## Background
Colleges and device makers train people to program a robot arm on real work: tapping, checking and handling phones and payment terminals. They need a complete workstation: a six-axis collaborative arm on a two-door cabinet, with device fixtures and an overhead camera. About 200 a year are wanted.

## Goals
- Carry 5 kg at a working radius of 886.5 mm, from the shoulder axis to the last wrist axis.
- Turn every joint at least ±150°, at 130°/s or more (wrist joints 160°/s).
- Reach every place where a device is held.
- Hold two phones up to 170 mm long, with a USB-C plug (12.35 × 6.5 mm) in one of them.
- Hold a tablet up to 220 mm long that can be shifted by 35 mm.
- Hold three flat devices 6 to 11 mm thick and up to 70 mm wide.
- Hold one terminal of 300 × 400 × 150 mm, its top no higher than the worktop.
- Touch screens with at most 1.5 N, forgiving 4 mm of height error. A second camera travels with the tool.
- Repeat taught points within 1 mm after arm or overhead camera is refitted.
- When power fails, hold the pose with at most 20 mm of sag. A shock must not break a braked joint.
- Notice contact with a person, and stop.

## Constraints
- Supply: 48 V DC behind a 10 A fuse, 200 W typical; commands by CAN. Controller and computer stand outside.
- Tool face: ISO 9409-1-50-4-M6.
- Floor space 1.7 × 1.25 m with doors shut and arm parked; worktop 700 to 900 mm high.
- At most 280 kg; it rolls, and then stands firm.
- Storage for 60 kg, spread over the cabinet floor.
- A 100 N push by hand on a fixture or camera mount leaves no permanent bend.
- Dry, dusty rooms; dust and grease stay out of the joints' electronics.
- Build cost: at most €14,000.

## Design

## What 5 kg asks of the shoulder

The radius splits into 408 mm of upper arm, 376 mm of forearm and a 102.5 mm wrist offset. With the wrist turned outward, the tool face gets to 784 + √(102.5² + 94²) = 923 mm from the shoulder axis (J2). That is the worst place.

I estimate 4.8 kg for a large joint, 1.5 kg for a wrist joint, 1.6 and 1.5 kg for the links and 0.6 kg for the tool end. Outboard of J2 they make 7.4 kg m, and the load adds 4.6 kg m: 12.0 × 9.81 = 118 N m.

## Layout choices

| Choice | Alternative | Why the alternative loses |
|---|---|---|
| Arm at the rear of the deck | In the middle | Its tool face would sweep about 400 mm past the front edge, toward the trainee; from the rear it is 110 mm |
| Two joint sizes, three of each | Large joints throughout | 3.3 kg more in each wrist joint adds 79 N m at J2, beyond its motor |
| Strain wave gears | Planetary gears | 3 arcmin of backlash is 0.8 mm at the working radius, most of the 1 mm allowed |
| Wires twist in a hollow shaft | Slip rings | Six more bought units, for endless turning that nobody asks for |
| Contact found from motor current | Torque sensors | Six sensors against the cost aim |
| Welded steel frame | Bolted aluminium profile | Dearer bars and connectors |
| Aluminium deck, 41 kg | Steel, same thickness, 119 kg | The station would weigh 302 kg |

## Six joints from two designs

Motor torque is taken through a gear of 75% efficiency: 1.4 × 120 × 0.75 = 126 N m, and 0.42 × 100 × 0.75 = 31.5 N m.

| Axis | Gravity load, N m | Motor, continuous | Gear, rated / peak |
|---|---|---|---|
| J1 | 0 on a level floor | 126 | 87 / 207 |
| J2 | 118 | 126 | 87 / 207 |
| J3 | 49 | 126 | 87 / 207 |
| J4 | 9 | 31.5 | 10 / 34 |
| J5 | 5 | 31.5 | 10 / 34 |
| J6 | 0 with a centred load | 31.5 | 10 / 34 |

J2 exceeds its gear's full-life rating when it holds 5 kg stretched out. With the 0.6 kg stylus tool it carries 78 N m, which is within it. The stretched-out case stays open: either the buyer agrees to a shorter gear life under 5 kg, or J2 needs a larger, heavier gear.

The motors are frameless. Each gear unit brings its own crossed roller bearing, whose moment rating must be confirmed. A wire tube turns with the output and also carries the absolute encoder ring.

**Brake.** A spring drops a pin between six teeth of a ring. The ring is squeezed between bronze faces, so it slips under a shock: 2 × 0.15 × 140 N × 0.021 m × 120 = 106 N m, or 141 N m at a friction of 0.2. Gear friction lifts these to 106 / 0.75 = 141 N m and 188 N m at the joint, between the load's 118 and the gear's peak of 207. A 210 N spring would slip at 213 N m at the least, above that peak. When power fails, the drives are also to short their motors' windings, which would slow the arm's fall until the pin catches; the model lacks this so far.

## Closing a joint that already has wires in it

Screws inside the joint could not be reached once the wires run through. The coupling is therefore a bayonet. Its hexagon screws stand in the seat, their heads pass keyholes, and a 12° twist brings them home. An open spanner tightens them from the side through a 5.5 mm gap (wrist 4.5 mm).

Twelve M5 at about 5.5 kN each hold 66 kN × 0.15 × 0.0475 m = 470 N m by friction, against a peak of 207. A plastic ring and a rubber band then cover the gap.

The links are tubes bonded and pinned to their end pieces. At the upper arm's weakest full tube section, the spigot of 79.85 / 72.85 mm, 207 N m gives 13.5 MPa.

## A touch that forgives height errors

The stylus stem slides 5 mm against a soft spring of 0.067 N/mm. Preload (0.54 N) and stem weight (0.46 N) give 1.0 N at first touch, and 1.3 N at full travel. At a stand on the deck, a switch checks that the stem is there.

## Places for the devices

- **Phones:** two screw-driven jaws open to 190 mm. The rear blocks are notched 16 × 11.5 mm for the plug.
- **Tablet:** a table on Ø10 rods, with 42 mm of travel. On its top rods a stop with two thumb screws clamps tablets up to 228 mm long against the front blocks. Between the end blocks alone, 246 mm apart and only 4 mm higher than the rods, a tablet would lie loose.
- **Flat devices:** three places in a rack, 78 mm wide. Nylon screws press devices 5 to 13 mm thick onto ledges.
- **Terminal:** a well of 410 × 604 mm, 175 mm deep, with sliders on Ø12 rods.

A 100 N push at mid span on one rod gives 122 MPa at the Ø8 rods on top of the table, 90 MPa at its Ø10 guide rods and 91 MPa at the well. At the top of the camera post it gives 10 MPa, and about 100 MPa in the post's two M6 foot screws.

## Materials and processes at 200 stations

| Pieces | Material | Process and what it asks |
|---|---|---|
| Joint housings, 600 of each size | A356 | Gravity die cast: draft, 1.5 mm of stock on machined faces |
| Base, elbow, 200 each | A356 | Sand cast; too few for metal moulds |
| Output flanges | 7075-T6 | Turned, keyholes milled |
| Bearing, link and tool flanges | 6061-T6 | Turned, then drilled or milled |
| Motor shafts; brake hubs | C45; 42CrMo4 | Turned, keyed; shaft seats ground |
| Caps; sliding rings | ABS; acetal | Injection moulded, drafted |
| Arm tubes | 6061-T6 | Faced and bored |
| Frame | S235 | Sawn tube, welded, powder coated |
| Panels, doors, tray | DC01 | Laser cut; doors and tray bent |
| Deck | 6061-T6 | Laser cut, drilled, tapped |
| Fixture blocks | 6061-T6 | Mostly sawn bar; rod seats reamed |
| Post, table, ducts | 6063-T6 | Sawn extrusions |

Gears, motors, bearings, encoders, solenoids, cameras, latches and levelling casters are bought.

## Cables

Two power and two CAN wires run from board to board inside the arm. The power wires are AWG16 as far as J4 and thinner beyond a 3.15 A fuse. Bushings grip them at both ends of each tube, so that the twist stays off the terminals. The tool camera's USB cable is strapped outside with loops, and could snag: they must be tried over the whole travel, and tied shorter where they catch. All deck cables end at a socket plate in the rear wall.

## Assembly and service

Joints are built on the bench. The frame is welded, drilled and coated, then gets casters, floor, deck and fixtures. The arm goes up joint by joint, with the wires fed on before each twist. Caps, tool, outside cables, doors and panels follow. Three screws free a cap and bare the drive board. At the first fitting, before any point is taught, and at each refit, adapter plate and base are turned the same way against their pins before the screws are tightened, which takes up the pins' play.

## Check against the brief

| Target | Verdict |
|---|---|
| 5 kg at 886.5 mm | Met by gear peaks with the load's centre at the tool face (J2: 207 against 118 N m). Not shown for J2's motor: 126 against 118 N m is too close on estimated masses and efficiency, which must be measured. Missed for full gear life: at J2 when stretched out, and at J4 once the load's centre lies about 40 mm beyond the face |
| Travel, speed | Speed met: 150 and 180°/s, but J2 and J3 lifting 5 kg stretched out together get 123°/s at most from the supply: missed there. The drives allow ±175°. With the upper arm upright, the folded forearm meets the shoulder at about 160° of J3, which is still enough. The deck stops J2 about 100° from upright: missed there. The outside camera cable's slack at the ends of travel is to be tested. Limits are in software, without hard stops |
| Reach | Distance met: farthest device place 848 mm from J1, where the upright stylus reaches 885; tool angles there to be tested. The deck's front right corner is out of reach, and the loose pocket terminal at the right edge, 1015 mm away, lies beyond the upright stylus and must move |
| Phones, tablet, flat devices, terminal | All fit, with the sizes above. Phones and flat devices are clamped: met. The tablet is clamped by its stop, a hold to be tested. The terminal stands loose in the well, and needs a bracket of its own on the sliders: missed |
| Touch, height error | Height met: 5 mm. Force met in a slow touch: 1.3 N. Friction and the stem's impact come on top, so the tap speed that keeps to 1.5 N has to be measured |
| Camera on the tool | Met: 29 × 29 mm, beside the stylus |
| Refit within 1 mm | To be tested: with the play at the arm's base pins taken up, the stylus stem's own play of about 0.2 mm to either side leaves 2 × 0.2 = 0.4 mm, and little more. Left in, the pins' play would shift the tool by up to 0.7 mm: 0.7 + 0.4 = 1.1 mm, too much. Camera post to be tested too |
| Power failure | Sag missed at worst: tooth pitch allows 14 mm, 8 mm of it from J2. Gear friction leaves 118 × 0.75 = 89 N m of J2's load on its brake, which after a free fall slips 8 × 89 / (106 − 89) = 42 mm further: 56 mm. Shorted windings would slow the fall, but by how much isn't worked out yet. Shock isn't shown at the large joints: by the sum above they slip at up to 188 N m, just 9% under the gear's 207, on assumed friction. As long as the windings are shorted, their torque comes on top: to be tested. The wrist brakes slip at up to 2 × 0.2 × 50 N × 0.013 m × 100 / 0.75 = 35 N m, above their gears' peak of 34: missed there. Pin delay and the slip of all brakes to be tested |
| Contact with a person | To be tested; gear friction hides light touches |
| 48 V, 200 W | 4.2 A typical, under the fuse. J2 alone, lifting 5 kg stretched out at 150°/s, takes 118 × 2.62 / 0.75 = 412 W, or 8.6 A, before motor losses: to be tested. With J3 it would be (118 + 49) × 2.62 / 0.75 = 583 W, or 12 A. The controller therefore slows joints that together draw over 10 A, these two to 150 × 480 / 583 = 123°/s, and further by the motor losses |
| Tool face | Met: four M6 on Ø50, register Ø63, recess Ø31.5, pin hole Ø6 |
| Floor space, height | Met: 1.53 × 1.12 m, worktop 800 mm. The arm can swing about 670 mm past the rear and 300 mm past the left, so those sides need space or a software limit |
| 280 kg, rolls, stands firm | Met: 224 kg estimated, on four levelling casters |
| 60 kg storage | Met: about 50 MPa with all of it on one floor bearer, which yields at 235 |
| 100 N push | Met at rods and post: 122 MPa where shaft steel yields above 300, and 10 where 6063-T6 yields at 170. Missed at the well's columns: 20 N m at the foot, half to either side on some 60 mm of 1.9 mm sheet, gives 280 MPa, and DC01 can yield from 140. The other mounts are to be tested |
| Dust, grease | Lip seals, bands and cap gaskets; to be tested |
| €14,000 | Not costed. Shared joint designs, current sensing, the welded frame and sawn or laser-cut fixtures serve it |

## Still to do

The model that follows has none of this yet; all five points hold up its release.

1. Contact forces must be measured, and the arm's speed and force limits set so that they keep to ISO/TS 15066. Until then nobody may be within its reach while it runs.
2. The sag must come down to 20 mm. How fast the arm sinks on shorted windings has to be worked out from their resistance, and whether the charge left on the drive boards keeps them shorted until the pin is in. Slip and sag must then be measured at the joint.
3. The terminal needs its bracket. Where its case may be gripped has to be worked out, and how the sliders are kept from turning on their round rods.
4. Ask the buyer whether J2 may stop at 100°, whether J2 and J3 may slow to 123°/s or less when they lift 5 kg stretched out together, and how long the gears of J2 and J4 must last under 5 kg.
5. The wrist brakes need springs of about 35 N, which slip at 18 to 24 N m, and the well's columns a stiff plate under the tray. The parts list must be priced.

design.py (build123d, millimetres) builds the pieces and their assembly, and ends with product, the parts list, where each made piece names the folder of its shop programs. Its other words: bodies: what moves as one, the first standing still; joins: how the copies of a body hold; joints: a tree, each at 0 in the pose drawn; stops: copies that meet at the end of a range; couples: gears, screws, belts and cables; springs: their two ends; order: each copy with the way it comes from, and how far; show: about six seconds of the product at work; yearly: how many are made in a year; spec: the ratings, loads, sizes and flows of such a product; drives: what moves each axis; tools: tool points with their payload; harnesses: wires and cables with their ends, holds and runs, cut to length. Part 1 of 5:

FILE: design.py
"""Workstation with a six-axis collaborative arm (5 kg, 886.5 mm), device fixtures and an overhead camera on a two-door cabinet."""

import math
from functools import cache

from build123d import *


# ---------------------------------------------------------------- Standards

PITCH = {2: 0.4, 2.5: 0.45, 3: 0.5, 4: 0.7, 5: 0.8, 6: 1, 8: 1.25, 12: 1.75}  # ISO 261
CLEAR = {2: 2.4, 2.5: 2.9, 3: 3.4, 4: 4.5, 5: 5.5, 6: 6.6, 8: 9}  # ISO 273, medium
HEAD = {2: 3.8, 2.5: 4.5, 3: 5.5, 4: 7, 5: 8.5, 6: 10, 8: 13}  # ISO 4762
KEY = {2: 1.5, 2.5: 2, 3: 2.5, 4: 3, 5: 4, 6: 5, 8: 6}
COUNTERBORE = {3: 6, 4: 7.6, 5: 9.5, 6: 11, 8: 14}
LOCATOR_SPOT = {2.5: 4.7, 3: 5.7}
HEX_HEAD = {3: (5.5, 2), 5: (8, 3.5)}  # ISO 4017: across flats, height
WASHER = {3: (6, 0.5), 5: (9, 1)}  # ISO 10673, small series: diameter, thickness
KEYWAY = {2: (1.2, 1), 3: (1.8, 1.4)}  # DIN 6885: depth in the shaft and in the hub
CIRCLIP = {16: (15.2, 1, 2.2), 22: (21, 1.2, 2.8), 29: (27.6, 1.5, 3.4), 36: (34, 1.75, 4)}  # DIN 471: groove, thickness, width
SUNK = 2.24  # ISO 10642: head diameter over thread diameter
PILOT_PLAY, BAYONET_PLAY = 0.05, 0.1  # off each spigot, and off each keyhole disc
GEAR_PLAY = 0.01  # off the seats that centre a wave generator in its gear, which then runs true within 0.03
C_MOUNT, C_MOUNT_PITCH, C_MOUNT_LENGTH = 25.4, 25.4 / 32, 4  # lens thread 1-32 UN
RIVET_HOLE, RIVET_LENGTH, RIVET_SHANK = {5: 7, 6: 9}, {5: 12, 6: 14}, 4  # blind rivet nuts as set; the thread begins under the shank
LEAD_IN, SEAT_LEAD_IN = 0.4, 0.3

# ---------------------------------------------------------------- Arm: axes and pose

SHOULDER_HEIGHT = 122
UPPER_ARM = 408
FOREARM = 376
ELBOW_OFFSET = 121.5  # from the upper arm's axis to the forearm's
FLANGE_REACH = 94  # from the J5 axis to the tool flange
TRAVEL = 175  # of each joint, to both sides of its zero
POSE = {"J1": 51, "J2": -4, "J3": 93, "J4": -1, "J5": 90, "J6": 28}
ARM_AT = (-118, 290)


class Module:
    """Sizes of a joint module: the wrist's first, then the large one's. z runs from the side port's axis toward the cap, x out of the port."""

    def __init__(j, name, of):
        j.name = name
        # Housing and cap
        j.barrel = of(80, 120)
        j.port = of(77, 115)
        j.blend = of(7, 9)
        j.nose = of(-44, -60)
        j.slant_z = of(31, 47)
        j.top = of(65, 89)
        j.crease = of(((-42, -40), (-5, -24), (35, -47)), ((-63, -54), (-7, -33), (48, -64)))
        j.cap_flat, j.cap_shift = of(68, 102), of(5, 7)
        j.wall, j.cap_wall = of(3, 4), of(2, 2.5)
        # Bayonet coupling
        j.seat, j.rim = of(42.5, 63.5), of(5, 6)
        j.face = of(-60, -77)
        j.register = of(72, 110)
        j.disc, j.gap, j.neck = of(6, 6.5), of(4.5, 5.5), of(52, 80)
        j.bolt, j.bolt_length = of(3, 5), of(12, 15)  # the port's lowest screw ends short of the gear
        j.bolt_circle, j.keyhole = of(62, 95), of(7, 10.5)
        j.stations = range(of(0, 9), 360, RIB_PITCH)
        j.bolts = [angle for angle in j.stations if angle % 180]  # none in line with the barrel: the wrist has two rows of five
        j.bolt_head_z = j.disc + WASHER[j.bolt][1]
        j.bolt_depth = j.bolt_length - j.bolt_head_z + 4 * PITCH[j.bolt]
        j.locator, j.locator_length = of(2.5, 3), of(5, 6)
        j.rings = of((9.5, 22.5, 34), (14, 35, 52))  # outer radii of the port's three rows of pockets
        j.rib, j.boss, j.pocket_depth = of(2.5, 3.5), of(7, 10), of(15.5, 23.5)
        j.window, j.seam = of(11, 13), of(52, 74)
        # Strain wave gear with its crossed roller bearing
        j.gear, j.ratio = of(14, 25), of(100, 120)
        j.rated, j.peak, j.speed = of(10, 87), of(34, 207), of(180, 150)
        j.gear_z = j.face + j.disc + j.gap
        j.output_z = j.gear_z - 0.5
        j.spline_z, j.front_z = of(-38, -49), of(-24, -29)
        j.rollers, j.cup, j.mesh = of(50, 72), of(35.6, 63.5), of(6, 10)
        j.gear_screw, j.gear_screws, j.gear_circle, j.gear_screw_length = of(3, 4), of(8, 12), of(64, 100), of(30, 45)
        j.output_circle, j.output_pilot, j.output_screw_length = of(42, 57), of(26, 44), of(12, 14)
        # Motor, shaft and bearing flanges
        j.stator, j.stack, j.stack_z, j.coil = of(50, 85), of(14, 30), of(-5, -10), of(4, 5.5)
        j.stator_bore, j.rotor_bore = of(35, 63), of(26, 51)
        j.torque, j.amps, j.rpm = of(0.42, 1.4), of(4.4, 10), of(3800, 3000)
        j.rear_bore = j.stator - of(2.5, 3)
        j.lead_radius, j.lead_window = of(21, 36), of(20.5, 36.5)
        j.shoulder = j.front_z + of(3, 4)
        j.floor = of(19, 31)
        j.journal, j.bearing, j.bearing_width = of(17, 30), of(26, 42), of(5, 7)
        j.abutment, j.bearing_press = of(19.6, 33), of(0.012, 0.015)
        j.washer_room, j.washer_newtons = of(0.6, 1), of(70, 200)  # the wave washer holds the shaft against the wave generator's thrust
        j.seal, j.seal_width = of(23, 37), of(3, 4)
        j.seal_z = j.front_z + 2
        j.front_bearing_z = j.seal_z + j.seal_width + 1
        j.rear_bearing_z = j.floor - of(3, 4)
        j.web_z = j.floor + of(4, 6)
        j.tail, j.shaft_bore, j.bush_seat = j.journal - 1, of(12, 23), of(13, 24)
        j.key, j.key_length = of(2, 3), of(6, 10)
        j.generator_z = j.front_z - j.mesh - 3
        j.rear, j.rear_room = of(68, 104), of(54, 86)
        j.rear_screw, j.rear_screw_length = of(3, 4), of(22, 30)
        j.post_circle = of(61, 95)
        j.notch = of(29, 45.5)  # radius at which the wire way begins
        # Pin brake
        j.hub, j.hub_flange, j.lining = of(22, 36), of(1.2, 1.5), of(30, 48)
        j.ring, j.ring_thick, j.star = of(33.4, 52), of(1.52, 1.9), of(40, 62)
        j.spring_room, j.spring_free, j.spring_strip, j.spring_newtons = of(1.4, 2.5), of(3, 4.8), of(0.25, 0.4), of(50, 140)
        j.pin, j.pin_radius = of(2.5, 4), of(18.7, 28.6)
        j.solenoid, j.solenoid_length, j.solenoid_nose = of(10, 14), of(12, 17), of(6, 8)
        j.brake_z = j.web_z + 0.5
        j.plate_z = of(32, 49)
        j.flange_z = j.plate_z - 0.5 - j.hub_flange
        j.star_z = j.flange_z - LINING - j.ring_thick
        j.spring_z = j.star_z - LINING - j.spring_room
        j.plate_top = j.plate_z + SUPPORT_SHEET
        # Encoders, wire tube and drive board
        j.encoder, j.encoder_z = of(26, 41), j.plate_z + 4
        j.tube, j.tube_wall, j.tube_flange, j.tube_circle = of(10, 19), of(1, 1.5), of(25, 40), of(19, 32)
        j.standoff = of(16, 20)
        j.board, j.board_z = of(69, 104), j.plate_top + j.standoff
        j.cap_boss_z = j.board_z + BOARD + CAP_STANDOFF
        j.tube_z = j.face + TUBE_SINK
        j.tube_length = j.encoder_z + 12 - j.tube_z
        j.encoder_seat, j.encoder_screw_z = j.hub - 2, j.encoder_z + ENCODER_STEP + ENCODER_TRACK + ENCODER_HUB / 2
        j.board_bore, j.bundle = j.tube + 1, of(3.6, 5.4)
        # Sockets on the drive board
        j.axial_x, j.port_x, j.sensor_y = of(-23, -32), of(12, 20), of(25, 36)
        j.phase_radius, j.hall_radius = j.lead_radius + 3, j.lead_radius + 2.5


SLANT = 14  # of the housing's rim under the cap
CREASE, RIM_BEAD = 0.7, (0.4, 5)
SEAM = 0.3  # depth of the groove in the output flange's face
CAST_DRAFT, MOULD_DRAFT, LIP_DRAFT, CAST_STOCK = 2, 1, 0.8, 1.5
CAP_SLOPE, CAP_STEP, CAP_BEAD, CAP_LIP, CAP_GAP = 35, 1, 5, 1.5, 0.5
GASKET, GASKET_ROOM = 3, 2  # foam as cut, and as the cap squeezes it
RIB_PITCH, TWIST = 30, 12  # degrees: between the port's ribs, and of the bayonet
SLIDING_RING, BAND = 5, 6  # widths; pushed back onto the band's seat, the ring bares the whole spanner gap
BAND_STRETCH, BAND_LIP, BAND_LEAN, BAND_PRESS, LIP_PRESS = 0.02, 2, 1.1, 0.3, 0.7
MOTOR_SLOTS, MOTOR_POLES, AIR_GAP = 18, 16, 0.6
GEAR_SCREW_SINK, PILOT, GEAR_PILOT = 4.5, 1.5, 3
POCKET_FLOOR, POCKET_WALL, POCKET_RIB = -9, 4, 9  # of the cored pockets round the stator
SUPPORT_SHEET, BOARD, CAP_STANDOFF = 3.04, 1.6, 6
POST_START, REAR_SCREW_START = 60, 45
WIRE_WAY, PLUG_WAY = 12, 15
PHASE_ANGLE, HALL_ANGLE = 270, 215  # where the motor's leads rise
BUS_Y = 4.5  # of the power terminals and CAN plugs, to either side of the wire way
BRAKE_TEETH, TOOTH, PIN_STROKE = 6, 4, 3
LINING, HUB_FLAT, RING_PLAY, WAVES, WAVE_PRESS = 0.91, 0.8, 0.25, 4, 0.2
SET_SCREW, FLAT, TUBE_FLAT, FLAT_LENGTH = 3, 0.5, 0.3, 4
ENCODER_TRACK, ENCODER_STEP, ENCODER_HUB = 2.5, 4, 5
READER, READER_SCREWS = (9, 14, 8), 9
TUBE_SINK, TUBE_DISC, TUBE_HUB = 2.5, 2.5, 6  # the heads of the tube flange's screws lie 0.5 under the coupling's face
TUBE_SCREWS = 6
TAIL_BUSH, BUSH_BOND, BUSH_PRESS, BUSH_PLAY = 6, 0.03, 0.03, 0.06
BUSHING_FLANGE, BUSHING_NECK, BUSHING_WALL = 0.8, 2.5, 0.8  # the neck takes a cable tie

WRIST = Module("Wrist", lambda wrist, large: wrist)
LARGE = Module("Large", lambda wrist, large: large)

# Base
FOOT, FOOT_HEIGHT, COLUMN = 172, 13, 120
BASE_ROOM, BASE_THROAT, BASE_FLANGE = 96, 80, 14
FOOT_CIRCLE, FOOT_SEAT, DOWEL, DOWEL_LENGTH = 148, 7, 6, 18
DOWEL_HOLE = DOWEL_LENGTH / 2 + 1
DOWEL_SLOT = (DOWEL + 1, DOWEL + 0.04)
INLET, INLET_Z, INLET_FACE, INLET_SPOT, INLET_NUT = 16, 24, 58, 21, 17

# Links
UPPER_TUBE, FOREARM_TUBE = 86, 76
TUBE_WALL, SEAT_WALL, SPIGOT, BOND = 3.5, 3, 28, 0.15
LINK_PIN, PIN_SINK = 10, 0.15  # length of the dowels that clock each bond, and their depth under the paint
UPPER_COLLAR, FOREARM_COLLAR = 26, 18  # from the coupling's face to the tube
ELBOW_PIVOT, ELBOW_WALL, ELBOW_OUTLET = (60, 41.5), 5, 58
ELBOW_SEAT = ELBOW_OFFSET + LARGE.face
UPPER_LENGTH = UPPER_ARM - 2 * (LARGE.seat + UPPER_COLLAR)
FOREARM_LENGTH = FOREARM - WRIST.seat - FOREARM_COLLAR - ELBOW_PIVOT[0]

# Tool end; its face is ISO 9409-1-50-4-M6
ISO_CIRCLE, ISO_REGISTER, ISO_RECESS, ISO_DEPTH = 50, 63, 31.5, 6
TOOL_RING, TOOL_BORE, TOOL_ROOM, TOOL_FLOOR = 6, 48, 53, 12
TOOL_BODY = FLANGE_REACH + WRIST.face - TOOL_RING
TOOL_SCREW, TOOL_SCREWS, TOOL_SCREW_CIRCLE = 2.5, 12, 64
TOOL_SOCKET, TOOL_SOCKET_Z, TOOL_SOCKET_FACE, KNURL = 8, 19, 37.5, 24
TOOL_BOARD, TOOL_BOARD_CIRCLE, TOOL_SPACER = 51, 43, 2
TOOL_BUS_Y, TOOL_IO_Y = -18, 8  # sockets on the tool board

# Touch stylus and its camera
TOOL_PLATE = (92, 63, 12)
STYLUS_POST, POST_SCREWS, POST_WINDOW = (34, 22, 96), 18, (10, 70)
STYLUS = ((20, 22), (12, 52))  # diameter and length of its sleeve and its stem
SLEEVE_SPIGOT, SLEEVE_BORE, SLEEVE_VENT = (17, 10), 14, 3.4
STYLUS_HEAD, STYLUS_TRAVEL, STYLUS_POCKET = 17, 5, (8.5, 30)
SLEEVE_MOUTH = -STYLUS[0][1] - SLEEVE_SPIGOT[1]
SLEEVE_FLOOR = SLEEVE_MOUTH + STYLUS_HEAD + STYLUS_TRAVEL
SPRING_WIRE, SPRING_OUTER, SPRING_COILS, SPRING_FREE = 0.5, 8, 22, 43  # with the stem's weight, a tap presses with 1 to 1.3 N
SPRING_FITTED = STYLUS_POCKET[1] + STYLUS_TRAVEL
STYLUS_COLLAR, STYLUS_TIP, STYLUS_RELIEF = (27, 15), (8, 14), (6.2, 2.5)
CAMERA_BRACKET, BRACKET_SCREWS = (10, 30, 32), 18
TOOL_CAMERA, TOOL_LENS, CAMERA_PORT = (29, 29, 42), (28, 34), 6
BRACKET_X = TOOL_PLATE[0] - ISO_REGISTER / 2 - CAMERA_BRACKET[0] / 2

# ---------------------------------------------------------------- Cabinet

WIDTH, FRONT, REAR = 1500, -530, 550
HEIGHT, CLEARANCE = 800, 100
TUBE, FRAME_WALL, FRONT_RIM = 40, 3, 20
DECK = (WIDTH - 2 * TUBE, REAR - TUBE - FRONT - FRONT_RIM, 12.7)
LEG = HEIGHT - CLEARANCE - 2 * TUBE
BEARERS, DECK_SCREW_ROWS = (-690, -514, ARM_AT[0], 82, 690), (-475, 0, 475)
PANEL, FLOOR_SHEET, PANEL_HOLE = 1.21, 1.9, 6
SIDE_SCREWS, CROSS_SCREWS = (-460, 0, 460), (-600, -200, 200, 600)
FLOOR_BEARER = 20  # its width; one lies under each pair of the floor's screws
CASTER_PLATE, CASTER_INSET = (100, 100, 12.7), 15
DOOR, DOOR_GAP, DOOR_SWING = (748, HEIGHT - CLEARANCE, 19), 1, 212
HINGE, HINGE_LENGTH, HINGE_ROWS, HINGE_LEAF = 12, 60, (220, 680), (3, 16, 24)
LATCH, LATCH_CUT, LATCH_X, LATCH_Z = (52, 110), (42, 100), 42, 480
LATCH_REACH, TONGUE = DOOR[2] + DOOR_GAP + TUBE, 3
DOOR_LUG, LUG_X, LUG_GAP = (40, 34, 25), 670, 2
ADAPTER, ADAPTER_CIRCLE, ADAPTER_SINK = (182, 182, 20), 216, 7

# Slides
END_THICK, GUIDE, ROD_SEAT = 14, 10, 8
LEAD_SCREW, LEAD_JOURNAL, KNOB_SEAT, END_PLAY = 8, 6, 10, 0.2
LEAD_NUT, NUT_FLANGE, NUT_SINK = (12, 18), (16, 3), 4.5
JOURNAL_BUSH, JOURNAL_FLANGE, GUIDE_BUSH = (8, 10), (12, 1), (12, 20)
ROD_RISE = 1.5  # above the lead screw, so that a device on the rods clears its bushes
SLIDES = ((-254, -492), (-117, -492))  # middle of each front edge
SLIDE_BED, RISER, SLIDE_BLOCK, SLIDE_JAW = (87, 242, 8), (87, 40, 31), 34, 24
SLIDE_RODS, SLIDE_SCREWS, SLIDE_AXIS, JAW_AT = 62, 30, 16, 34
SLIDE_SPAN = SLIDE_BED[1] - 2 * END_THICK
SLIDE_KNOB, TABLE_KNOB = 18, 30
PLUG_NOTCH = (16, 11.5)  # it and the channel pass a USB Type-C overmould, 12.35 x 6.5
PEDESTAL, PEDESTAL_Y, PEDESTAL_SCREWS, HEAD_SCREWS = (40, 80, 54), 290, 60, 24
SENSOR, PLUG_CLAMP, PLUG_CHANNEL, PLUG_SCREW = (48, 56, 24), (34, 56, 24), (14, 15.5), (-14, 12)
THUMB_SCREW, LONG_THUMB_SCREW, THUMB_HEAD = 16, 20, 16
TABLE_AT, TABLE_END, TABLE_SPAN = (-427, -472), (156, END_THICK, 62), 352
TABLE, TABLE_WALL = (156, 310, 40), 5
TABLE_RODS, TABLE_AXIS, TABLE_SCREWS = 120, 38, 80
CARRIAGE, CARRIAGE_SPAN = (144, 20, 30), 266
ROD_BLOCK, TOP_ROD, TOP_RODS, TOP_ROD_Z = (20, 20, 24), 8, 50, 16
TABLE_STOP, TABLE_STOP_Y, TABLE_STOP_GAP = (70, 18, 31), 105, 1  # the gap is over the table

# Clamp rack
RACK_AT, RACK_BASE, RACK_SCREWS = (-495, 245), (200, 440, 8), (110, 410)
RACK_WALL, RACK_RAIL, RACK_POST, RACK_FENCE = (12, 440, 82), (16, 400, 12), (16, 16, 70), (12, 170, 82)
RACK_ROWS, WALL_SCREWS, FENCE_Y, FENCE_ROWS = (-156, -52, 52, 156), (-190, 0, 190), 100, (-52, 52)
FINGER, FINGER_SLOT = (52, 16, 6.35), 24
LEDGE, LEDGE_DROP, FINGER_TIP = (18, 120, 10), 14, 19  # for devices 5 to 13 thick
LEDGE_SCREW_DROP = LEDGE_DROP + LEDGE[2] / 2
DUCT, DUCT_WALL, PLUG_PRESS = (70, 60), 3, 0.08
RACK_DUCT, RACK_DUCT_AT, DUCT_SCREWS, DUCT_KNOB = 290, (-627, 195), 220, (-16, -110)
KNOB_STUD, LEVER_STUD = 10, 16

# Stand
STAND_AT, STAND, STAND_GROOVES, STAND_GROOVE = (61, -322), (60, 66), (16, 40), (52, 6)
STAND_BAR, STAND_KNOB, STAND_KNOBS = (97, 60, 12), (26, 24), 44
SWITCH_Y, SWITCH_NOSE = -18, 10
CHECK_BORE, STAND_DOWEL = 16, (0, -18)
CHECK_X = SWITCH_NOSE + 1 + (STYLUS[1][0] - STAND_BAR[0]) / 2  # the stem passes the switch at 1 mm

# Well
WELL_AT, WELL, WELL_DEPTH = (355, 82), (410, 604), 175
TRAY_WIDTH, TRAY_FLANGE, TRAY_PLAY, TRAY_SCREWS = 470, 56, 2, (-170, 170)
TRAY_LIP, TRAY_LIP_Y = (490, 25), -45  # the lips end short of the cables
TRAY_HANGERS, TRAY_HANGER_SPAN = (-210, -70, 70, 210), 700
WELL_BAR = (438, 40, 60)
WELL_DUCT, WELL_DUCT_AT, WELL_DUCT_SCREW, LEVER_Y = 580, (88, 95), 25, 30
WELL_ROD, WELL_RODS, WELL_ROD_Z, ROD_POST = 12, (-200, -180, 198), 46, (18, 20, 58)
WELL_ROD_LENGTH = WELL[1] + WELL_BAR[1] - DUCT_WALL + 17.5
SLIDER, SLIDERS = (20, 30, 28), (-110, 170)
SLIDER_THREADS, SLIDER_THREAD_Z = 18, 12
CROSS_BAR, CROSS_BAR_Y, CROSS_BAR_Z = (385, 40, 9.53), -2, -26
COLUMN_PROFILE, COLUMN_GROOVE, COLUMN_PORTS, COLUMNS, COLUMN_Y = (40, 20, 200), (10, 6), 25, (-140, 185), 275
GRID_PLATE, GRID_X, GRID_SLOT, GRID_PITCH = (62, 125, 3.04), 62, (15, 3.5), (18, 17)
WELL_STOP, STOP_X, BAR_SCREWS, BAR_SCREW_Z = (42, 14, 95), -148, 24, 34
CARD, CARD_AT = (100, 130, 1), (145, 197)

# Camera post
POST_AT, POST, POST_WALL = (657, 72), (60, 40, 820), 3.5
POST_FOOT, FOOT_SCREWS = (110, 100, 9.53), (88, 76)
POST_THREAD, COLUMN_THREAD = 20, 14
CAMERA_ARM, ARM_SCREWS, ARM_SCREW_X = (220, 10, 45), 24, -12
CAMERA, LENS, CAMERA_X, CAMERA_PORTS = (42, 42, 58), (32, 46), -196, 18
READER_BOX, READER_BOX_AT = (58, 58, 25), (716, -288)

# Straps of the camera's cable: distance along the link, and width
CAMERA_CABLE, UPPER_STRAP, FOREARM_TIES, BLACK_TIE, WRIST_TIE, TIE = 4.5, (150, 12), (80, 300), 90, -48, 3.6
LEAD, TRUNK, CLIP, CLIP_RISE = 3.5, 10, (26, 26, 2), 3
WELL_CLIP, POST_CLIPS, TRUNK_Y = (0, -63), (690, 550, 410, 270, 130), 310
LEAD_CLIPS, TRAY_CLIPS = (-130, 100, 330), 440

# Socket plate in the rear wall, where controller and computer are plugged in; each socket's kind, thread and x
SOCKET_PLATE, SOCKET_PLATE_X, SOCKET_WINDOW = (360, 70, 3.04), -160, (340, 44)
SOCKET_Z = HEIGHT - TUBE - SOCKET_PLATE[1] / 2
SOCKETS = {"lead": ("M12", 12, -144), "supply": ("M17", 17, -96), "sensor": ("M12", 12, -48), "stand": ("M12", 12, 0), "tool": ("USB", 22, 48),
           "camera supply": ("M12", 12, 96), "camera data": ("RJ45", 22, 144)}
COUPLER, COUPLER_NUT = 18, 4

# Holes for cables in the deck: place and diameter
CABLE_HOLES = {"supply": (-300, 300, 24), "tool": (-40, 450, 24), "post": (628, -12, 24), "sensor": (-187, -441, 12), "stand": (-6, -280, 12), "lead": (-332, -440, 12)}
GROMMET_PRESS, GROMMET_BARB = 0.4, 1.2  # on the diameter


# ---------------------------------------------------------------- Features

ON_FLOOR = (Align.CENTER, Align.CENTER, Align.MIN)
HANGING = (Align.CENTER, Align.CENTER, Align.MAX)


def tan(degrees):
    return math.tan(math.radians(degrees))


def polar(radius, degrees):
    return radius * math.cos(math.radians(degrees)), radius * math.sin(math.radians(degrees))


def circle_of(diameter, count, start=0):
    return [polar(diameter / 2, start + k * 360 / count) for k in range(count)]


def bolt_places(j, turn=0):
    return [polar(j.bolt_circle / 2, angle + turn) for angle in j.bolts]


def pair(span, y=0):
    return [(-span / 2, y), (span / 2, y)]


def corners(width, depth):
    return pair(width, -depth / 2) + pair(width, depth / 2)


def above(z):
    """A face that looks up; places on it are (x, y)."""
    return Plane.XY.offset(z)


def below(z=0):
    """A face that looks down; places on it are (x, -y)."""
    return Plane((0, 0, z), (1, 0, 0), (0, 0, -1))


def before(y):
    """A face that looks to the front; places on it are (x, z)."""
    return Plane.XZ.offset(-y)


def behind(y):
    """A face that looks to the rear; places on it are (-x, z)."""
    return Plane((0, y, 0), (-1, 0, 0), (0, 1, 0))


def beside(x):
    """A face that looks to the right; places on it are (y, z)."""
    return Plane.YZ.offset(x)


def turned(*outline, mode=Mode.ADD):
    """Revolves an outline of corners (diameter, z) about z; a third number chamfers that corner."""
    spots, points = [Vector(c[0] / 2, c[1]) for c in outline], []
    for k, corner in enumerate(outline):
        here, neighbours = spots[k], (spots[k - 1], spots[(k + 1) % len(spots)])
        points += [here + (p - here).normalized() * corner[2] for p in neighbours] if len(corner) > 2 else [here]
    with BuildSketch(Plane.XZ) as section:
        Polygon(*[(p.X, p.Y) for p in points], align=None)
    revolve(section.sketch, Axis.Z, mode=mode)


def ring(outer, inner, z, height, edge=0, mode=Mode.ADD):
    """A plain ring that stands on z, with all four edges chamfered if an edge is given."""
    broken = (edge,) if edge else ()
    inside = broken if inner else ()
    turned((inner, z, *inside), (outer, z, *broken), (outer, z + height, *broken), (inner, z + height, *inside), mode=mode)


def holes(face, places, diameter, depth):
    with Locations(face), Locations(*places):
        Cylinder(diameter / 2, depth, align=HANGING, mode=Mode.SUBTRACT)


def counterbores(face, places, screw, depth, sink):
    holes(face, places, CLEAR[screw], depth)
    holes(face, places, COUNTERBORE[screw], sink)


def countersinks(face, places, screw, depth):
    holes(face, places, CLEAR[screw], depth)
    with Locations(face), Locations(*places):
        Cone(screw / 2, SUNK * screw / 2, (SUNK - 1) * screw / 2, align=HANGING, mode=Mode.SUBTRACT)


def seats(face, places, diameter, depth):
    """Close bores, with a lead-in."""
    holes(face, places, diameter, depth)
    with Locations(face), Locations(*places):
        Cone(diameter / 2 - SEAT_LEAD_IN, diameter / 2 + SEAT_LEAD_IN, 2 * SEAT_LEAD_IN, align=HANGING, mode=Mode.SUBTRACT)


def dowel_slot(face, span, angle):
    with BuildSketch(face) as slot:
        with Locations(polar(-span / 2, angle)):
            SlotOverall(*DOWEL_SLOT, rotation=angle)
    return slot.sketch.face()


def dowel_seats(face, span, angle, depth):
    """A hole and a slot that points at it, for two dowels in the deck: the slot takes up the error in their distance."""
    holes(face, [polar(span / 2, angle)], DOWEL + 0.02, depth)
    extrude(dowel_slot(face, span, angle), -depth, mode=Mode.SUBTRACT)


def sectors(plane, inner, outer, rib, angles, corner):
    """The pockets that radial ribs leave of a ring."""
    with BuildSketch(plane) as pockets:
        Circle(outer)
        Circle(inner, mode=Mode.SUBTRACT)
        for angle in angles:
            with Locations(Rot(0, 0, angle)):
                Rectangle(outer + 1, rib, align=(Align.MIN, Align.CENTER), mode=Mode.SUBTRACT)
        fillet([v for e in pockets.edges().filter_by(GeomType.LINE) for v in e.vertices()], corner)
    return pockets.sketch


def coupling_seat(j, face):
    """The fixed half of a bayonet: a register with a lead-in, a circle of threads and the hole of the locating screw."""
    with BuildPart() as recess:
        turned((0, 0), (j.register, 0), (j.register, j.rim - LEAD_IN), (j.register + 2 * LEAD_IN, j.rim), (0, j.rim))
    add(face.location * recess.part, mode=Mode.SUBTRACT)
    holes(face, bolt_places(j), j.bolt, j.bolt_depth)
    spot = Plane(face.location * locator_place(j))
    holes(spot, [(0, 0)], j.locator + 0.2, 3)
    holes(spot.offset(8), [(0, 0)], LOCATOR_SPOT[j.locator], 8)


def locator_place(j):
    return Pos(j.port / 2 - 0.2, 0, j.rim / 2) * Rot(0, 90, 0)


def keyholes(j, z):
    """The turning half of a bayonet, in a disc whose face lies at z."""
    with BuildSketch(above(z)) as slots:
        for angle in j.bolts:
            SlotArc(Edge.make_circle(j.bolt_circle / 2, start_angle=0, end_angle=TWIST), CLEAR[j.bolt], rotation=angle)
        with Locations(*bolt_places(j, TWIST)):
            Circle(j.keyhole / 2)
    extrude(slots.sketch, j.disc, dir=(0, 0, 1), mode=Mode.SUBTRACT)
    holes(beside(j.register / 2), [(0, z + j.rim / 2)], j.locator, j.locator_length)


def port_face(j):
    return Plane((j.seat, 0, 0), (0, 0, 1), (1, 0, 0))


def slant_face(j):
    return Plane(Pos(0, 0, j.slant_z) * Rot(0, -SLANT, 0))


# ---------------------------------------------------------------- Joint module: made pieces


@cache
def housing_skin(j, stock=0):
    """Barrel and side port, blended into each other, with the shallow curved step near the output end and the bead under the rim."""
    with BuildPart() as bead:
        Cylinder(j.barrel / 2 + RIM_BEAD[0], 2 * j.barrel, rotation=(0, 0, 180))
        split(bisect_by=slant_face(j).offset(-RIM_BEAD[1]))
    with BuildPart() as step:
        with BuildSketch(Plane.XZ):
            with BuildLine():
                ThreePointArc(*j.crease)
                Polyline(j.crease[2], (j.crease[2][0], j.nose - 10), (j.crease[0][0], j.nose - 10), j.crease[0])
            make_face()
        extrude(amount=j.barrel, both=True)
        Cylinder(j.barrel / 2 - CREASE, 3 * j.barrel, mode=Mode.SUBTRACT)
    with BuildPart() as skin:
        Cylinder(j.barrel / 2, 3 * j.barrel, rotation=(0, 0, 180))
        with BuildSketch(port_face(j).offset(-j.seat)):
            Circle(j.port / 2)
        extrude(amount=j.seat + j.rim + stock)
        fillet([e for e in skin.edges() if e.geom_type not in (GeomType.LINE, GeomType.CIRCLE)], j.blend)
        add(bead.part)
        split(bisect_by=above(j.nose - stock))
        split(bisect_by=slant_face(j), keep=Keep.BOTTOM)
        add(step.part, mode=Mode.SUBTRACT)
    return skin.part


def room_wall(j):
    """Foot and top of the drafted wall of the room under the cap: diameter and height."""
    mouth, high = j.barrel - 2 * j.wall, j.slant_z + j.barrel / 2 * tan(SLANT) + 2
    return (mouth - 2 * (high - j.floor) * tan(MOULD_DRAFT), j.floor), (mouth, high)


@cache
def stator_pockets(j):
    """Four cored pockets round the stator; the one behind the port is the wire way."""
    top, ribs = j.floor + CAST_STOCK, range(REAR_SCREW_START, 360, 90)
    with BuildPart() as pockets:
        extrude(sectors(below(top), j.stator / 2 + POCKET_WALL, room_wall(j)[0][0] / 2 - 0.2, POCKET_RIB, ribs, 2), top - POCKET_FLOOR, taper=MOULD_DRAFT)
    return pockets.part


@cache
def port_pockets(j):
    """The pockets between the port's two rings and its radial ribs; the barrel is their floor."""
    face = Plane((j.seat + CAST_STOCK, 0, 0), (0, 0, 1), (-1, 0, 0))
    with BuildPart() as pockets:
        with BuildSketch(face):
            Circle(j.rings[0])
        extrude(amount=j.pocket_depth, taper=CAST_DRAFT)
        extrude(sectors(face, j.rings[0] + j.rib, j.rings[1], j.rib, range(RIB_PITCH, 360, RIB_PITCH), 1.2), j.pocket_depth, taper=CAST_DRAFT)
        extrude(sectors(face, j.rings[1] + j.rib, j.rings[2], j.boss, [-angle for angle in j.stations], 2), j.pocket_depth, taper=CAST_DRAFT)
        Cylinder(j.barrel / 2, 2 * j.barrel, rotation=(0, 0, 180), mode=Mode.SUBTRACT)
    return pockets.part


def wire_window(j):
    """Ends of the slot through which the wires pass from the port into the wire way, as heights."""
    return 0, j.rings[1] - j.window / 2 - 1


@cache
def make_housing(j):
    with BuildPart() as housing:
        add(housing_skin(j))
        turned((0, j.floor), *room_wall(j), (0, room_wall(j)[1][1]), mode=Mode.SUBTRACT)
        add(stator_pockets(j), mode=Mode.SUBTRACT)
        recess, stack_top = j.register + 0.6, j.stack_z + j.stack
        turned((0, j.nose), (recess + 2 * LEAD_IN, j.nose), (recess, j.nose + LEAD_IN), (recess, j.shoulder), (j.stator, j.shoulder, LEAD_IN),
               (j.stator, stack_top), (j.rear_bore, stack_top), (j.rear_bore, j.floor + 1), (0, j.floor + 1), mode=Mode.SUBTRACT)
        holes(below(j.shoulder), circle_of(j.gear_circle, j.gear_screws), j.gear_screw, 3 * j.gear_screw)
        holes(above(j.floor), circle_of(j.post_circle, 4, REAR_SCREW_START), j.rear_screw, 3 * j.rear_screw)
        coupling_seat(j, port_face(j))
        first, last = wire_window(j)
        with BuildSketch(port_face(j)):
            SlotCenterPoint(((first + last) / 2, 0), (last, 0), j.window)
        extrude(amount=j.notch + 3.5 - j.seat, mode=Mode.SUBTRACT)
        add(port_pockets(j), mode=Mode.SUBTRACT)
    return housing.part


@cache
def cap_body(j, inset=0):
    """The cap's outside, or with an inset its inside: a drafted drum whose top edge is bevelled more and more away from the port."""
    low = j.slant_z - j.barrel / 2 * tan(SLANT) - 2
    foot, top = j.barrel - 2 * inset, j.top - inset
    head = foot - 2 * (top - low) * tan(MOULD_DRAFT)
    with BuildPart() as body:
        if inset:
            turned((0, low - 1), (foot, low - 1), (head, top - CAP_STEP / 2, 1.5), (0, top - CAP_STEP / 2))
        else:
            turned((0, low), (foot, low), (head, top - CAP_STEP, 1.5), (head - 7, top - CAP_STEP), (head - 9, top), (0, top))
        flat = j.cap_flat / 2 - inset * tan(CAP_SLOPE / 2)
        with Locations((j.cap_shift, 0, top + 1)):
            Cone(flat + (top - low + 2) / tan(CAP_SLOPE), flat - 1 / tan(CAP_SLOPE), top - low + 3, align=HANGING, mode=Mode.INTERSECT)
    return body.part


@cache
def make_cap(j):
    posts = circle_of(j.post_circle, 3, POST_START)
    with BuildPart() as room:
        add(cap_body(j, j.cap_wall))
        with Locations(above(j.cap_boss_z)), Locations(*posts):
            Cone(2.8, 4.4, 2, align=ON_FLOOR, mode=Mode.SUBTRACT)
            with Locations((0, 0, 2)):
                Cone(4.4, 4.8, 8, align=ON_FLOOR, mode=Mode.SUBTRACT)
    with BuildPart() as bead:
        with BuildSketch():
            Circle(j.barrel / 2 + CAP_LIP + j.slant_z * tan(LIP_DRAFT))
        extrude(amount=j.top, taper=LIP_DRAFT)
        split(bisect_by=slant_face(j).offset(CAP_BEAD), keep=Keep.BOTTOM)
    with BuildPart() as rebate:  # for the gasket
        Cylinder(j.barrel / 2 + CAP_GAP, 2 * j.top)
        split(bisect_by=slant_face(j).offset(GASKET_ROOM), keep=Keep.BOTTOM)
    with BuildPart() as cap:
        add(cap_body(j))
        add(bead.part)
        split(bisect_by=slant_face(j).offset(CAP_GAP))
        add(rebate.part, mode=Mode.SUBTRACT)
        add(room.part, mode=Mode.SUBTRACT)
        with Locations(above(j.cap_boss_z + 2)), Locations(*posts):
            Cone(3, 3.4, 10, align=ON_FLOOR, mode=Mode.SUBTRACT)
        holes(above(j.cap_boss_z + 2), posts, CLEAR[3], 2)
    return cap.part


@cache
def make_cap_gasket(j):
    """Flat, as it is cut; it follows the oval of the slanted rim."""
    outer, stretch = j.barrel / 2 - 0.4, 1 / math.cos(math.radians(SLANT))
    inner = outer - j.wall - 0.2
    with BuildPart() as gasket:
        with BuildSketch():
            Ellipse(outer * stretch, outer)
            Ellipse(inner * stretch, inner, mode=Mode.SUBTRACT)
        extrude(amount=GASKET)
    return gasket.part


@cache
def make_output_flange(j):
    disc, back, recess = j.register - BAYONET_PLAY, j.face + j.disc, j.tube_z + TUBE_DISC
    pilot, bore = j.output_pilot - PILOT_PLAY, j.tube + 4
    with BuildPart() as flange:
        turned((j.tube_flange + 0.4, j.face, LEAD_IN), (disc, j.face, LEAD_IN), (disc, back, LEAD_IN), (j.rollers - 1, back), (j.rollers - 1, j.output_z),
               (pilot, j.output_z), (pilot, j.output_z + PILOT, LEAD_IN), (bore, j.output_z + PILOT), (bore, recess, LEAD_IN), (j.tube_flange + 0.4, recess))
        counterbores(below(j.face), circle_of(j.output_circle, j.gear_screws), j.gear_screw, j.output_z - j.face, j.gear_screw + 0.5)
        holes(below(recess), circle_of(j.tube_circle, TUBE_SCREWS), 2, j.output_z + PILOT - recess)
        turned((j.seam - 2 * SEAM, j.face), (j.seam + 2 * SEAM, j.face), (j.seam, j.face + SEAM), mode=Mode.SUBTRACT)
        keyholes(j, j.face)
    return flange.part


@cache
def make_front_flange(j):
    hub, spigot, top = j.bearing + 6, j.stator - GEAR_PLAY, j.front_bearing_z + j.bearing_width
    with BuildPart() as flange:
        turned((j.journal + 2, j.front_z), (spigot - 4, j.front_z), (spigot - 4, j.front_z - GEAR_PILOT), (spigot, j.front_z - GEAR_PILOT, LEAD_IN), (spigot, j.front_z),
               (j.register, j.front_z, LEAD_IN), (j.register, j.shoulder, LEAD_IN), (spigot, j.shoulder), (spigot, j.shoulder + 3, LEAD_IN),
               (hub, j.shoulder + 3), (hub, top, LEAD_IN), (j.bearing, top, LEAD_IN), (j.bearing, j.front_bearing_z),
               (j.seal, j.front_bearing_z, LEAD_IN), (j.seal, j.seal_z), (j.journal + 2, j.seal_z))
        holes(above(j.shoulder), circle_of(j.gear_circle, j.gear_screws), CLEAR[j.gear_screw], j.shoulder - j.front_z)
    return flange.part


def lead_windows(j):
    """Where the motor's phase and Hall leads pass the rear flange: place and diameter."""
    return [(polar(j.lead_window, angle), 8) for angle in (PHASE_ANGLE, HALL_ANGLE)]


def wire_notch(j):
    with Locations((j.notch + 10, 0)):
        RectangleRounded(20, WIRE_WAY, 3.5, mode=Mode.SUBTRACT)


def plug_way(j):
    """A gap in the rear flange's wall, for the motor's plug."""
    with BuildSketch(above(j.web_z)) as gap:
        with Locations(Rot(0, 0, PHASE_ANGLE) * Pos((j.rear + j.rear_room) / 4, 0)):
            RectangleRounded(20, PLUG_WAY, 4.5)
    return gap.sketch


@cache
def make_rear_flange(j):
    spigot, seat = j.rear_bore - GEAR_PLAY, j.rear_bearing_z + j.bearing_width + j.washer_room
    with BuildPart() as flange:
        turned((j.bearing, j.rear_bearing_z, LEAD_IN), (spigot, j.rear_bearing_z, LEAD_IN), (spigot, j.floor), (j.rear, j.floor, LEAD_IN), (j.rear, j.plate_z, LEAD_IN),
               (j.rear_room, j.plate_z, LEAD_IN), (j.rear_room, j.web_z), (j.abutment + 1, j.web_z), (j.abutment + 1, seat), (j.bearing, seat))
        holes(above(j.plate_z), circle_of(j.post_circle, 4, REAR_SCREW_START), CLEAR[j.rear_screw], j.plate_z - j.floor)
        holes(above(j.plate_z), circle_of(j.post_circle, 3, POST_START), 3, 8)
        for place, diameter in lead_windows(j):
            holes(above(j.web_z), [place], diameter, j.web_z - j.rear_bearing_z)
        with BuildSketch(above(j.floor)):
            with Locations((j.notch + 10, 0)):
                RectangleRounded(20, WIRE_WAY, 3.5)
        extrude(amount=j.plate_z - j.floor, mode=Mode.SUBTRACT)
        extrude(plug_way(j), j.plate_z - j.web_z, mode=Mode.SUBTRACT)
    return flange.part


def hub_screw_z(j):
    return j.plate_z + 1.5


def key_places(j):
    """The keys of the wave generator and of the brake hub."""
    return [Pos(j.tail / 2 - KEYWAY[j.key][0], 0, z + 1 + j.key_length / 2) for z in (j.generator_z, j.brake_z)]


def hub_keyway(j, low, high):
    with Locations((0, 0, low)):
        Box(j.tail / 2 + KEYWAY[j.key][1], j.key, high - low, align=(Align.MIN, Align.CENTER, Align.MIN), mode=Mode.SUBTRACT)


def circlip_groove(shaft, z):
    """Diameter, foot and top of the groove for a circlip that hangs under z."""
    return CIRCLIP[shaft][0], z - CIRCLIP[shaft][1] - 0.1, z


@cache
def make_motor_shaft(j):
    low, high = j.generator_z - 3, j.encoder_z + ENCODER_TRACK
    front, rotor = j.front_bearing_z + j.bearing_width, j.stack_z - 2
    tail, journal, seat, end = j.tail - GEAR_PLAY, j.journal + j.bearing_press, j.rotor_bore - 0.05, j.stack_z + j.stack + 2
    groove, foot, top = circlip_groove(j.tail, j.generator_z)
    with BuildPart() as shaft:
        turned((j.shaft_bore, low), (tail, low, LEAD_IN), (tail, foot), (groove, foot), (groove, top), (tail, top), (tail, j.front_z - 1), (journal, j.front_z - 1, 0.2),
               (journal, front), (j.abutment, front), (j.abutment, rotor - 2), (j.rotor_bore + 3, rotor - 2), (j.rotor_bore + 3, rotor), (seat, rotor), (seat, end, LEAD_IN),
               (j.abutment, end), (j.abutment, j.rear_bearing_z), (journal, j.rear_bearing_z), (journal, j.brake_z, 0.2), (tail, j.brake_z), (tail, high, LEAD_IN),
               (j.bush_seat, high, 0.3), (j.bush_seat, high - TAIL_BUSH), (j.shaft_bore, high - TAIL_BUSH))
        with Locations(*key_places(j)):
            add(make_key(j.key, j.key_length), mode=Mode.SUBTRACT)
        with Locations((-j.tail / 2, 0, hub_screw_z(j))):
            Box(2 * FLAT, j.tail, FLAT_LENGTH, mode=Mode.SUBTRACT)
    return shaft.part


@cache
def make_brake_hub(j):
    """Keyed to the shaft. Two flats drive the friction rings, and its top carries the motor's encoder ring."""
    high, back, seat = j.encoder_z + ENCODER_TRACK, j.flange_z + j.hub_flange, j.encoder_seat - 0.03
    groove, foot, top = circlip_groove(j.hub, j.spring_z)
    with BuildPart() as hub:
        turned((j.tail, j.brake_z), (j.hub, j.brake_z, 0.3), (j.hub, foot), (groove, foot), (groove, top), (j.hub, top), (j.hub, j.flange_z), (j.lining, j.flange_z),
               (j.lining, back), (j.hub, back), (j.hub, j.encoder_z), (seat, j.encoder_z), (seat, high, 0.3), (j.tail, high, 0.3))
        with Locations(*[(0, y, j.flange_z) for y, _ in pair(j.hub)]):
            Box(j.hub, 2 * HUB_FLAT, j.flange_z - j.brake_z, align=HANGING, mode=Mode.SUBTRACT)
        hub_keyway(j, j.brake_z, high)
        holes(Plane((-j.hub / 2, 0, hub_screw_z(j)), z_dir=(-1, 0, 0)), [(0, 0)], SET_SCREW, 6)
    return hub.part


@cache
def make_friction_ring(j):
    with BuildSketch() as bore:
        Circle((j.hub + RING_PLAY) / 2)
        Rectangle(j.lining, j.hub - 2 * HUB_FLAT + RING_PLAY, mode=Mode.INTERSECT)
    with BuildPart() as part:
        with BuildSketch():
            Circle(j.lining / 2)
            add(bore.sketch, mode=Mode.SUBTRACT)
        extrude(amount=LINING)
    return part.part


@cache
def make_toothed_ring(j):
    with BuildPart() as star:
        with BuildSketch() as outline:
            Circle(j.ring / 2)
            with PolarLocations(j.star / 2 - 3, BRAKE_TEETH, 30):
                Rectangle(8, TOOTH)
            Circle(j.star / 2, mode=Mode.INTERSECT)
            fillet([v for e in outline.edges().filter_by(GeomType.LINE) for v in e.vertices() if math.hypot(v.X, v.Y) < j.ring / 2 + 0.1], 1.5)
            Circle((j.hub + RING_PLAY) / 2, mode=Mode.SUBTRACT)
        extrude(amount=j.ring_thick)
    return star.part


def reader_x(j):
    return -(j.encoder + READER[0]) / 2 - 0.5


@cache
def make_support_plate(j):
    with BuildPart() as plate:
        with BuildSketch():
            Circle(j.rear / 2)
            Circle(j.encoder / 2 + 0.5, mode=Mode.SUBTRACT)  # lifts off over the encoder rings
            wire_notch(j)
            with Locations(Rot(0, 0, PHASE_ANGLE) * Pos(j.phase_radius + 6, 0)):
                RectangleRounded(24, PLUG_WAY, 2, mode=Mode.SUBTRACT)
            with Locations(polar(j.hall_radius, HALL_ANGLE)):
                Circle(4.2, mode=Mode.SUBTRACT)
        extrude(amount=SUPPORT_SHEET)
        top = above(SUPPORT_SHEET)
        holes(top, circle_of(j.post_circle, 4, REAR_SCREW_START), CLEAR[j.rear_screw], SUPPORT_SHEET)
        holes(top, circle_of(j.post_circle, 3, POST_START), CLEAR[3], SUPPORT_SHEET)
        holes(top, [(j.pin_radius, 0)], j.solenoid_nose, SUPPORT_SHEET)
        holes(top, [(reader_x(j), y) for y, _ in pair(READER_SCREWS)], 2, SUPPORT_SHEET)
    return plate.part


@cache
def make_wire_tube(j):
    with BuildPart() as tube:
        ring(j.tube - BUSH_PLAY, j.tube - 2 * j.tube_wall, j.tube_z, j.tube_length)
        with Locations((-j.tube / 2, 0, j.encoder_screw_z)):
            Box(2 * TUBE_FLAT, j.tube, FLAT_LENGTH, mode=Mode.SUBTRACT)
    return tube.part


@cache
def make_tube_flange(j):
    back, end, hub, bore = j.tube_z + TUBE_DISC, j.tube_z + TUBE_DISC + TUBE_HUB, j.tube + 4 - PILOT_PLAY, j.tube
    with BuildPart() as flange:
        turned((bore, j.tube_z), (j.tube_flange, j.tube_z), (j.tube_flange, back, 0.3), (hub, back), (hub, end, LEAD_IN), (bore, end, 0.3))
        holes(above(back), circle_of(j.tube_circle, TUBE_SCREWS), CLEAR[2], TUBE_DISC)
    return flange.part


@cache
def make_tail_bush(j):
    """The greased plain bearing that centres the wire tube right under its encoder ring."""
    high, outer, bore = j.encoder_z + ENCODER_TRACK, j.bush_seat - BUSH_BOND, j.tube
    with BuildPart() as bush:
        turned((bore, high - TAIL_BUSH, 0.3), (outer, high - TAIL_BUSH, 0.3), (outer, high), (bore, high))
    return bush.part


@cache
def make_drive_board(j):
    with BuildPart() as board:
        with BuildSketch():
            Circle(j.board / 2)
            Circle(j.board_bore / 2, mode=Mode.SUBTRACT)
            wire_notch(j)
        extrude(amount=BOARD)
        holes(above(BOARD), circle_of(j.post_circle, 3, POST_START), 3.2, BOARD)
    return board.part


@cache
def make_sliding_ring(j):
    """Covers the spanner gap; z = 0 is the coupling's face."""
    low, high, lean = j.rim, j.rim + SLIDING_RING, 2 * SLIDING_RING * tan(MOULD_DRAFT)
    with BuildPart() as part:
        turned((j.register + 0.3 + lean, low), (j.port, low), (j.port - lean, high), (j.register + 0.3, high))
    return part.part


@cache
def make_sealing_band(j):
    """Only the slanted lip on its back bends, and presses the sliding ring onto the next rim with some 50 N (wrist 30): a drag of 0.7 N m (0.3)."""
    outer, bore, low = j.port + 0.4, j.register * (1 - BAND_STRETCH), j.rim + SLIDING_RING
    tip = low + BAND + BAND_PRESS
    with BuildPart() as band:
        turned((bore, low), (outer, low), (outer, tip - BAND_LIP), (outer - 2 * BAND_LEAN, tip), (outer - 4 * BAND_LEAN, tip), (outer - 2 * BAND_LEAN, tip - BAND_LIP), (bore, tip - BAND_LIP))
    return band.part


# ---------------------------------------------------------------- Joint module: bought units


@cache
def make_roller_outer_ring(j):
    with BuildPart() as part:
        turned((j.rollers + 6, j.gear_z), (j.register, j.gear_z, 0.3), (j.register, j.spline_z), (j.rollers + 0.2, j.spline_z), (j.rollers + 0.2, j.gear_z + 3), (j.rollers + 6, j.gear_z + 3))
        raceway(j)
        counterbores(below(j.gear_z), circle_of(j.gear_circle, j.gear_screws), j.gear_screw, j.spline_z - j.gear_z, GEAR_SCREW_SINK)
    return part.part


def raceway(j, play=0.15, mode=Mode.SUBTRACT):
    z, half = (j.gear_z + 3 + j.spline_z) / 2, (j.spline_z - j.gear_z) / 4 + play
    turned((j.rollers - 2 * half, z), (j.rollers, z - half), (j.rollers + 2 * half, z), (j.rollers, z + half), mode=mode)


@cache
def make_roller_inner_ring(j):
    with BuildPart() as part:
        turned((j.output_pilot, j.output_z, LEAD_IN), (j.rollers, j.output_z, 0.3), (j.rollers, j.spline_z), (j.tube + 2, j.spline_z), (j.tube + 2, j.output_z + 2), (j.output_pilot, j.output_z + 2))
        raceway(j, 0, Mode.ADD)
        holes(below(j.output_z), circle_of(j.output_circle, j.gear_screws), j.gear_screw, 2.5 * j.gear_screw)
    return part.part


@cache
def make_flexspline(j):
    floor, rim = j.spline_z + 1.2, j.front_z - 1
    with BuildPart() as cup:
        turned((j.tube + 2, j.spline_z), (j.cup, j.spline_z, 0.5), (j.cup, rim - j.mesh), (j.cup + 0.6, rim - j.mesh), (j.cup + 0.6, rim), (j.cup - 1, rim), (j.cup - 1, floor), (j.tube + 2, floor))
    return cup.part


@cache
def make_circular_spline(j):
    teeth, recess = j.front_z - 1 - j.mesh, j.front_z - GEAR_PILOT - 0.3
    with BuildPart() as part:
        turned((j.rollers + 2, j.spline_z), (j.register, j.spline_z), (j.register, j.front_z, 0.3), (j.stator, j.front_z, LEAD_IN), (j.stator, recess),
               (j.stator - 5, recess), (j.stator - 5, j.front_z - 1), (j.cup + 0.9, j.front_z - 1), (j.cup + 0.9, teeth), (j.rollers + 2, teeth))
        holes(above(j.front_z), circle_of(j.gear_circle, j.gear_screws), CLEAR[j.gear_screw], j.front_z - j.spline_z)
    return part.part


@cache
def make_wave_generator(j):
    high, cam, low = j.front_z - 1, j.front_z - 1 - j.mesh, j.generator_z
    with BuildPart() as part:
        turned((j.tail, low), (j.tail + 7, low), (j.tail + 7, cam), (j.cup - 1.2, cam, 0.3), (j.cup - 1.2, high, 0.3), (j.tail, high))
        ring(j.cup - 3.5, j.cup * 0.78, high - 1, 1, mode=Mode.SUBTRACT)  # between the rings of its thin ball bearing
        hub_keyway(j, low, high)
    return part.part


@cache
def make_stator(j):
    with BuildPart() as stator:
        ring(j.stator - 0.05, j.stator_bore, j.stack_z, j.stack)
        with Locations(above(j.stack_z)), PolarLocations(j.stator_bore / 2, MOTOR_SLOTS):
            Box(2.4, 1.2, j.stack, align=ON_FLOOR, mode=Mode.SUBTRACT)
        for z in (j.stack_z - j.coil, j.stack_z + j.stack):  # end windings
            ring(j.rear_bore - 2, j.stator_bore + 2.6, z, j.coil, 1)
    return stator.part


@cache
def make_rotor(j):
    outer = j.stator_bore - 2 * AIR_GAP
    with BuildPart() as rotor:
        ring(outer, j.rotor_bore, j.stack_z - 2, j.stack + 4, 0.3)
        with Locations(above(j.stack_z - 2)), PolarLocations(outer / 2, MOTOR_POLES):
            Box(4, 0.6, j.stack + 4, align=ON_FLOOR, mode=Mode.SUBTRACT)
    return rotor.part


@cache
def make_bearing_inner(j):
    with BuildPart() as part:
        ring(j.abutment + 0.3, j.journal, 0, j.bearing_width, 0.3)
        ring(j.seal, j.abutment - 0.8, j.bearing_width / 2 - 1, 2, 0.4, Mode.SUBTRACT)
    return part.part


@cache
def make_bearing_outer(j):
    with BuildPart() as part:
        ring(j.bearing, j.seal, 0, j.bearing_width, 0.3)
        ring(j.seal + 1, j.abutment + 0.4, 0.4, j.bearing_width - 0.8)  # shields
        ring(j.seal, j.abutment - 0.7, j.bearing_width / 2 - 0.98, 1.96, 0.4)  # balls
    return part.part


@cache
def make_lip_seal(shaft, outer, width):
    with BuildPart() as seal:
        turned((shaft + 1, width), (outer, width), (outer, 0, 0.3), (outer - 2, 0), (outer - 2, width - 1), (shaft + 2, width - 1), (shaft + 1.5, 0.4), (shaft - LIP_PRESS, 0.4), (shaft - LIP_PRESS, 1))
    return seal.part

@cache
def make_wave_washer(j):  # flat, at the height to which it is pressed
    with BuildPart() as washer:
        ring(j.bearing - 0.6, j.seal - 1.6, 0, j.washer_room)
    return washer.part


@cache
def make_brake_spring(j):
    """Stands on the circlip, at the height to which it is pressed; its crests bear on the friction ring."""
    inner, outer, rise = j.hub / 2 + 0.2, j.lining / 2 - 2, j.spring_room + WAVE_PRESS - j.spring_strip
    with BuildPart() as wave:
        for phase in range(0, 361, 30):
            with BuildSketch(Plane.XZ.rotated((0, 0, phase / WAVES))):
                with Locations((inner, j.spring_z + rise / 2 - polar(rise / 2, phase)[0])):
                    Rectangle(outer - inner, j.spring_strip, align=Align.MIN)
        loft()
    with BuildPart() as spring:
        with PolarLocations(0, WAVES):
            add(wave.part)
    return spring.part


@cache
def make_solenoid(j):
    with BuildPart() as case:
        turned((j.pin + 0.1, -SUPPORT_SHEET), (j.solenoid_nose, -SUPPORT_SHEET), (j.solenoid_nose, 0), (j.solenoid, 0), (j.solenoid, j.solenoid_length, 0.5),
               (0, j.solenoid_length), (0, 7 + PIN_STROKE), (j.pin + 2.1, 7 + PIN_STROKE), (j.pin + 2.1, 2), (j.pin + 0.1, 2))
    return case.part


@cache
def make_brake_pin(j):
    """The solenoid's plunger, drawn in as it is under power; its spring drops it between the teeth."""
    tip = j.star_z + j.ring_thick + 0.6 - j.plate_top
    with BuildPart() as pin:
        turned((0, tip), (j.pin, tip, 0.3), (j.pin, 2 + PIN_STROKE), (j.pin + 2, 2 + PIN_STROKE), (j.pin + 2, 7 + PIN_STROKE), (0, 7 + PIN_STROKE))
    return pin.part


@cache
def make_motor_encoder(j):
    with BuildPart() as disc:
        ring(j.encoder, j.encoder_seat, j.encoder_z, ENCODER_TRACK, 0.2)
    return disc.part


@cache
def make_output_encoder(j):
    """It tells which turn of the motor the joint is in, 3 degrees or more; the motor's ring gives the fine angle."""
    low = j.encoder_z + ENCODER_STEP
    with BuildPart() as disc:
        ring(j.encoder, j.tube, low, ENCODER_TRACK)
        ring(j.tube + 7, j.tube, low + ENCODER_TRACK, ENCODER_HUB)
        holes(Plane((-j.tube / 2 - 3.5, 0, j.encoder_screw_z), z_dir=(-1, 0, 0)), [(0, 0)], SET_SCREW, 5)
    return disc.part


@cache
def make_encoder_reader():
    with BuildPart() as reader:
        Box(*READER, align=ON_FLOOR)
        chamfer(reader.edges().filter_by(Axis.Z), 1)
        holes(above(READER[2]), [(0, y) for y, _ in pair(READER_SCREWS)], CLEAR[2], READER[2])
    return reader.part


@cache
def make_wire_bushing(j):
    bore, neck, end = j.tube - 2 * j.tube_wall, j.bundle + 2 * BUSHING_WALL, j.face - BUSHING_NECK
    with BuildPart() as bush:
        turned((j.bundle, end), (neck, end), (neck, j.face), (j.tube + 2, j.tube_z - BUSHING_FLANGE), (j.tube + 2, j.tube_z), (bore + GROMMET_PRESS, j.tube_z),
               (bore + GROMMET_PRESS, j.tube_z + 5, 0.3), (bore - 1.2, j.tube_z + 5), (j.bundle, j.tube_z))
    return bush.part


@cache
def make_board_bushing(j):
    """Buttons into the drive board, whose underside is z = 0, and keeps the wires off the turning tube's mouth."""
    shank, flange, neck, top = j.board_bore + GROMMET_PRESS, j.board_bore + 2, j.bundle + 2 * BUSHING_WALL, BOARD + BUSHING_FLANGE
    with BuildPart() as bush:
        turned((neck, -BUSHING_FLANGE), (shank, -BUSHING_FLANGE), (j.board_bore + GROMMET_BARB, 0), (shank, 0), (shank, BOARD), (flange, BOARD), (flange, top), (neck, top),
               (neck, top + BUSHING_NECK), (j.bundle, top + BUSHING_NECK), (j.bundle, BOARD))
    return bush.part


# ---------------------------------------------------------------- Base, links and tool end


@cache
def make_base():
    seat = SHOULDER_HEIGHT + LARGE.face
    with BuildPart() as base:
        turned((BASE_ROOM, 0, 1), (FOOT, 0, 0.5), (FOOT, FOOT_HEIGHT, 4), (COLUMN, FOOT_HEIGHT, 3), (COLUMN, seat - 6), (LARGE.port, seat - 1),
               (LARGE.port, seat + LARGE.rim), (BASE_THROAT, seat + LARGE.rim), (BASE_THROAT, seat - BASE_FLANGE), (BASE_ROOM, seat - BASE_FLANGE, 3))
        coupling_seat(LARGE, above(seat))
        counterbores(above(FOOT_HEIGHT), circle_of(FOOT_CIRCLE, 4, 45), 8, FOOT_HEIGHT, FOOT_HEIGHT - FOOT_SEAT)
        holes(above(FOOT_HEIGHT), circle_of(FOOT_CIRCLE, 2, 90), DOWEL + 0.02, FOOT_HEIGHT)
        holes(beside(FOOT / 2), [(0, INLET_Z)], INLET_SPOT, FOOT / 2 - INLET_FACE)
        holes(beside(INLET_FACE), [(0, INLET_Z)], INLET, INLET_FACE - BASE_THROAT / 2 + 2)
    return base.part
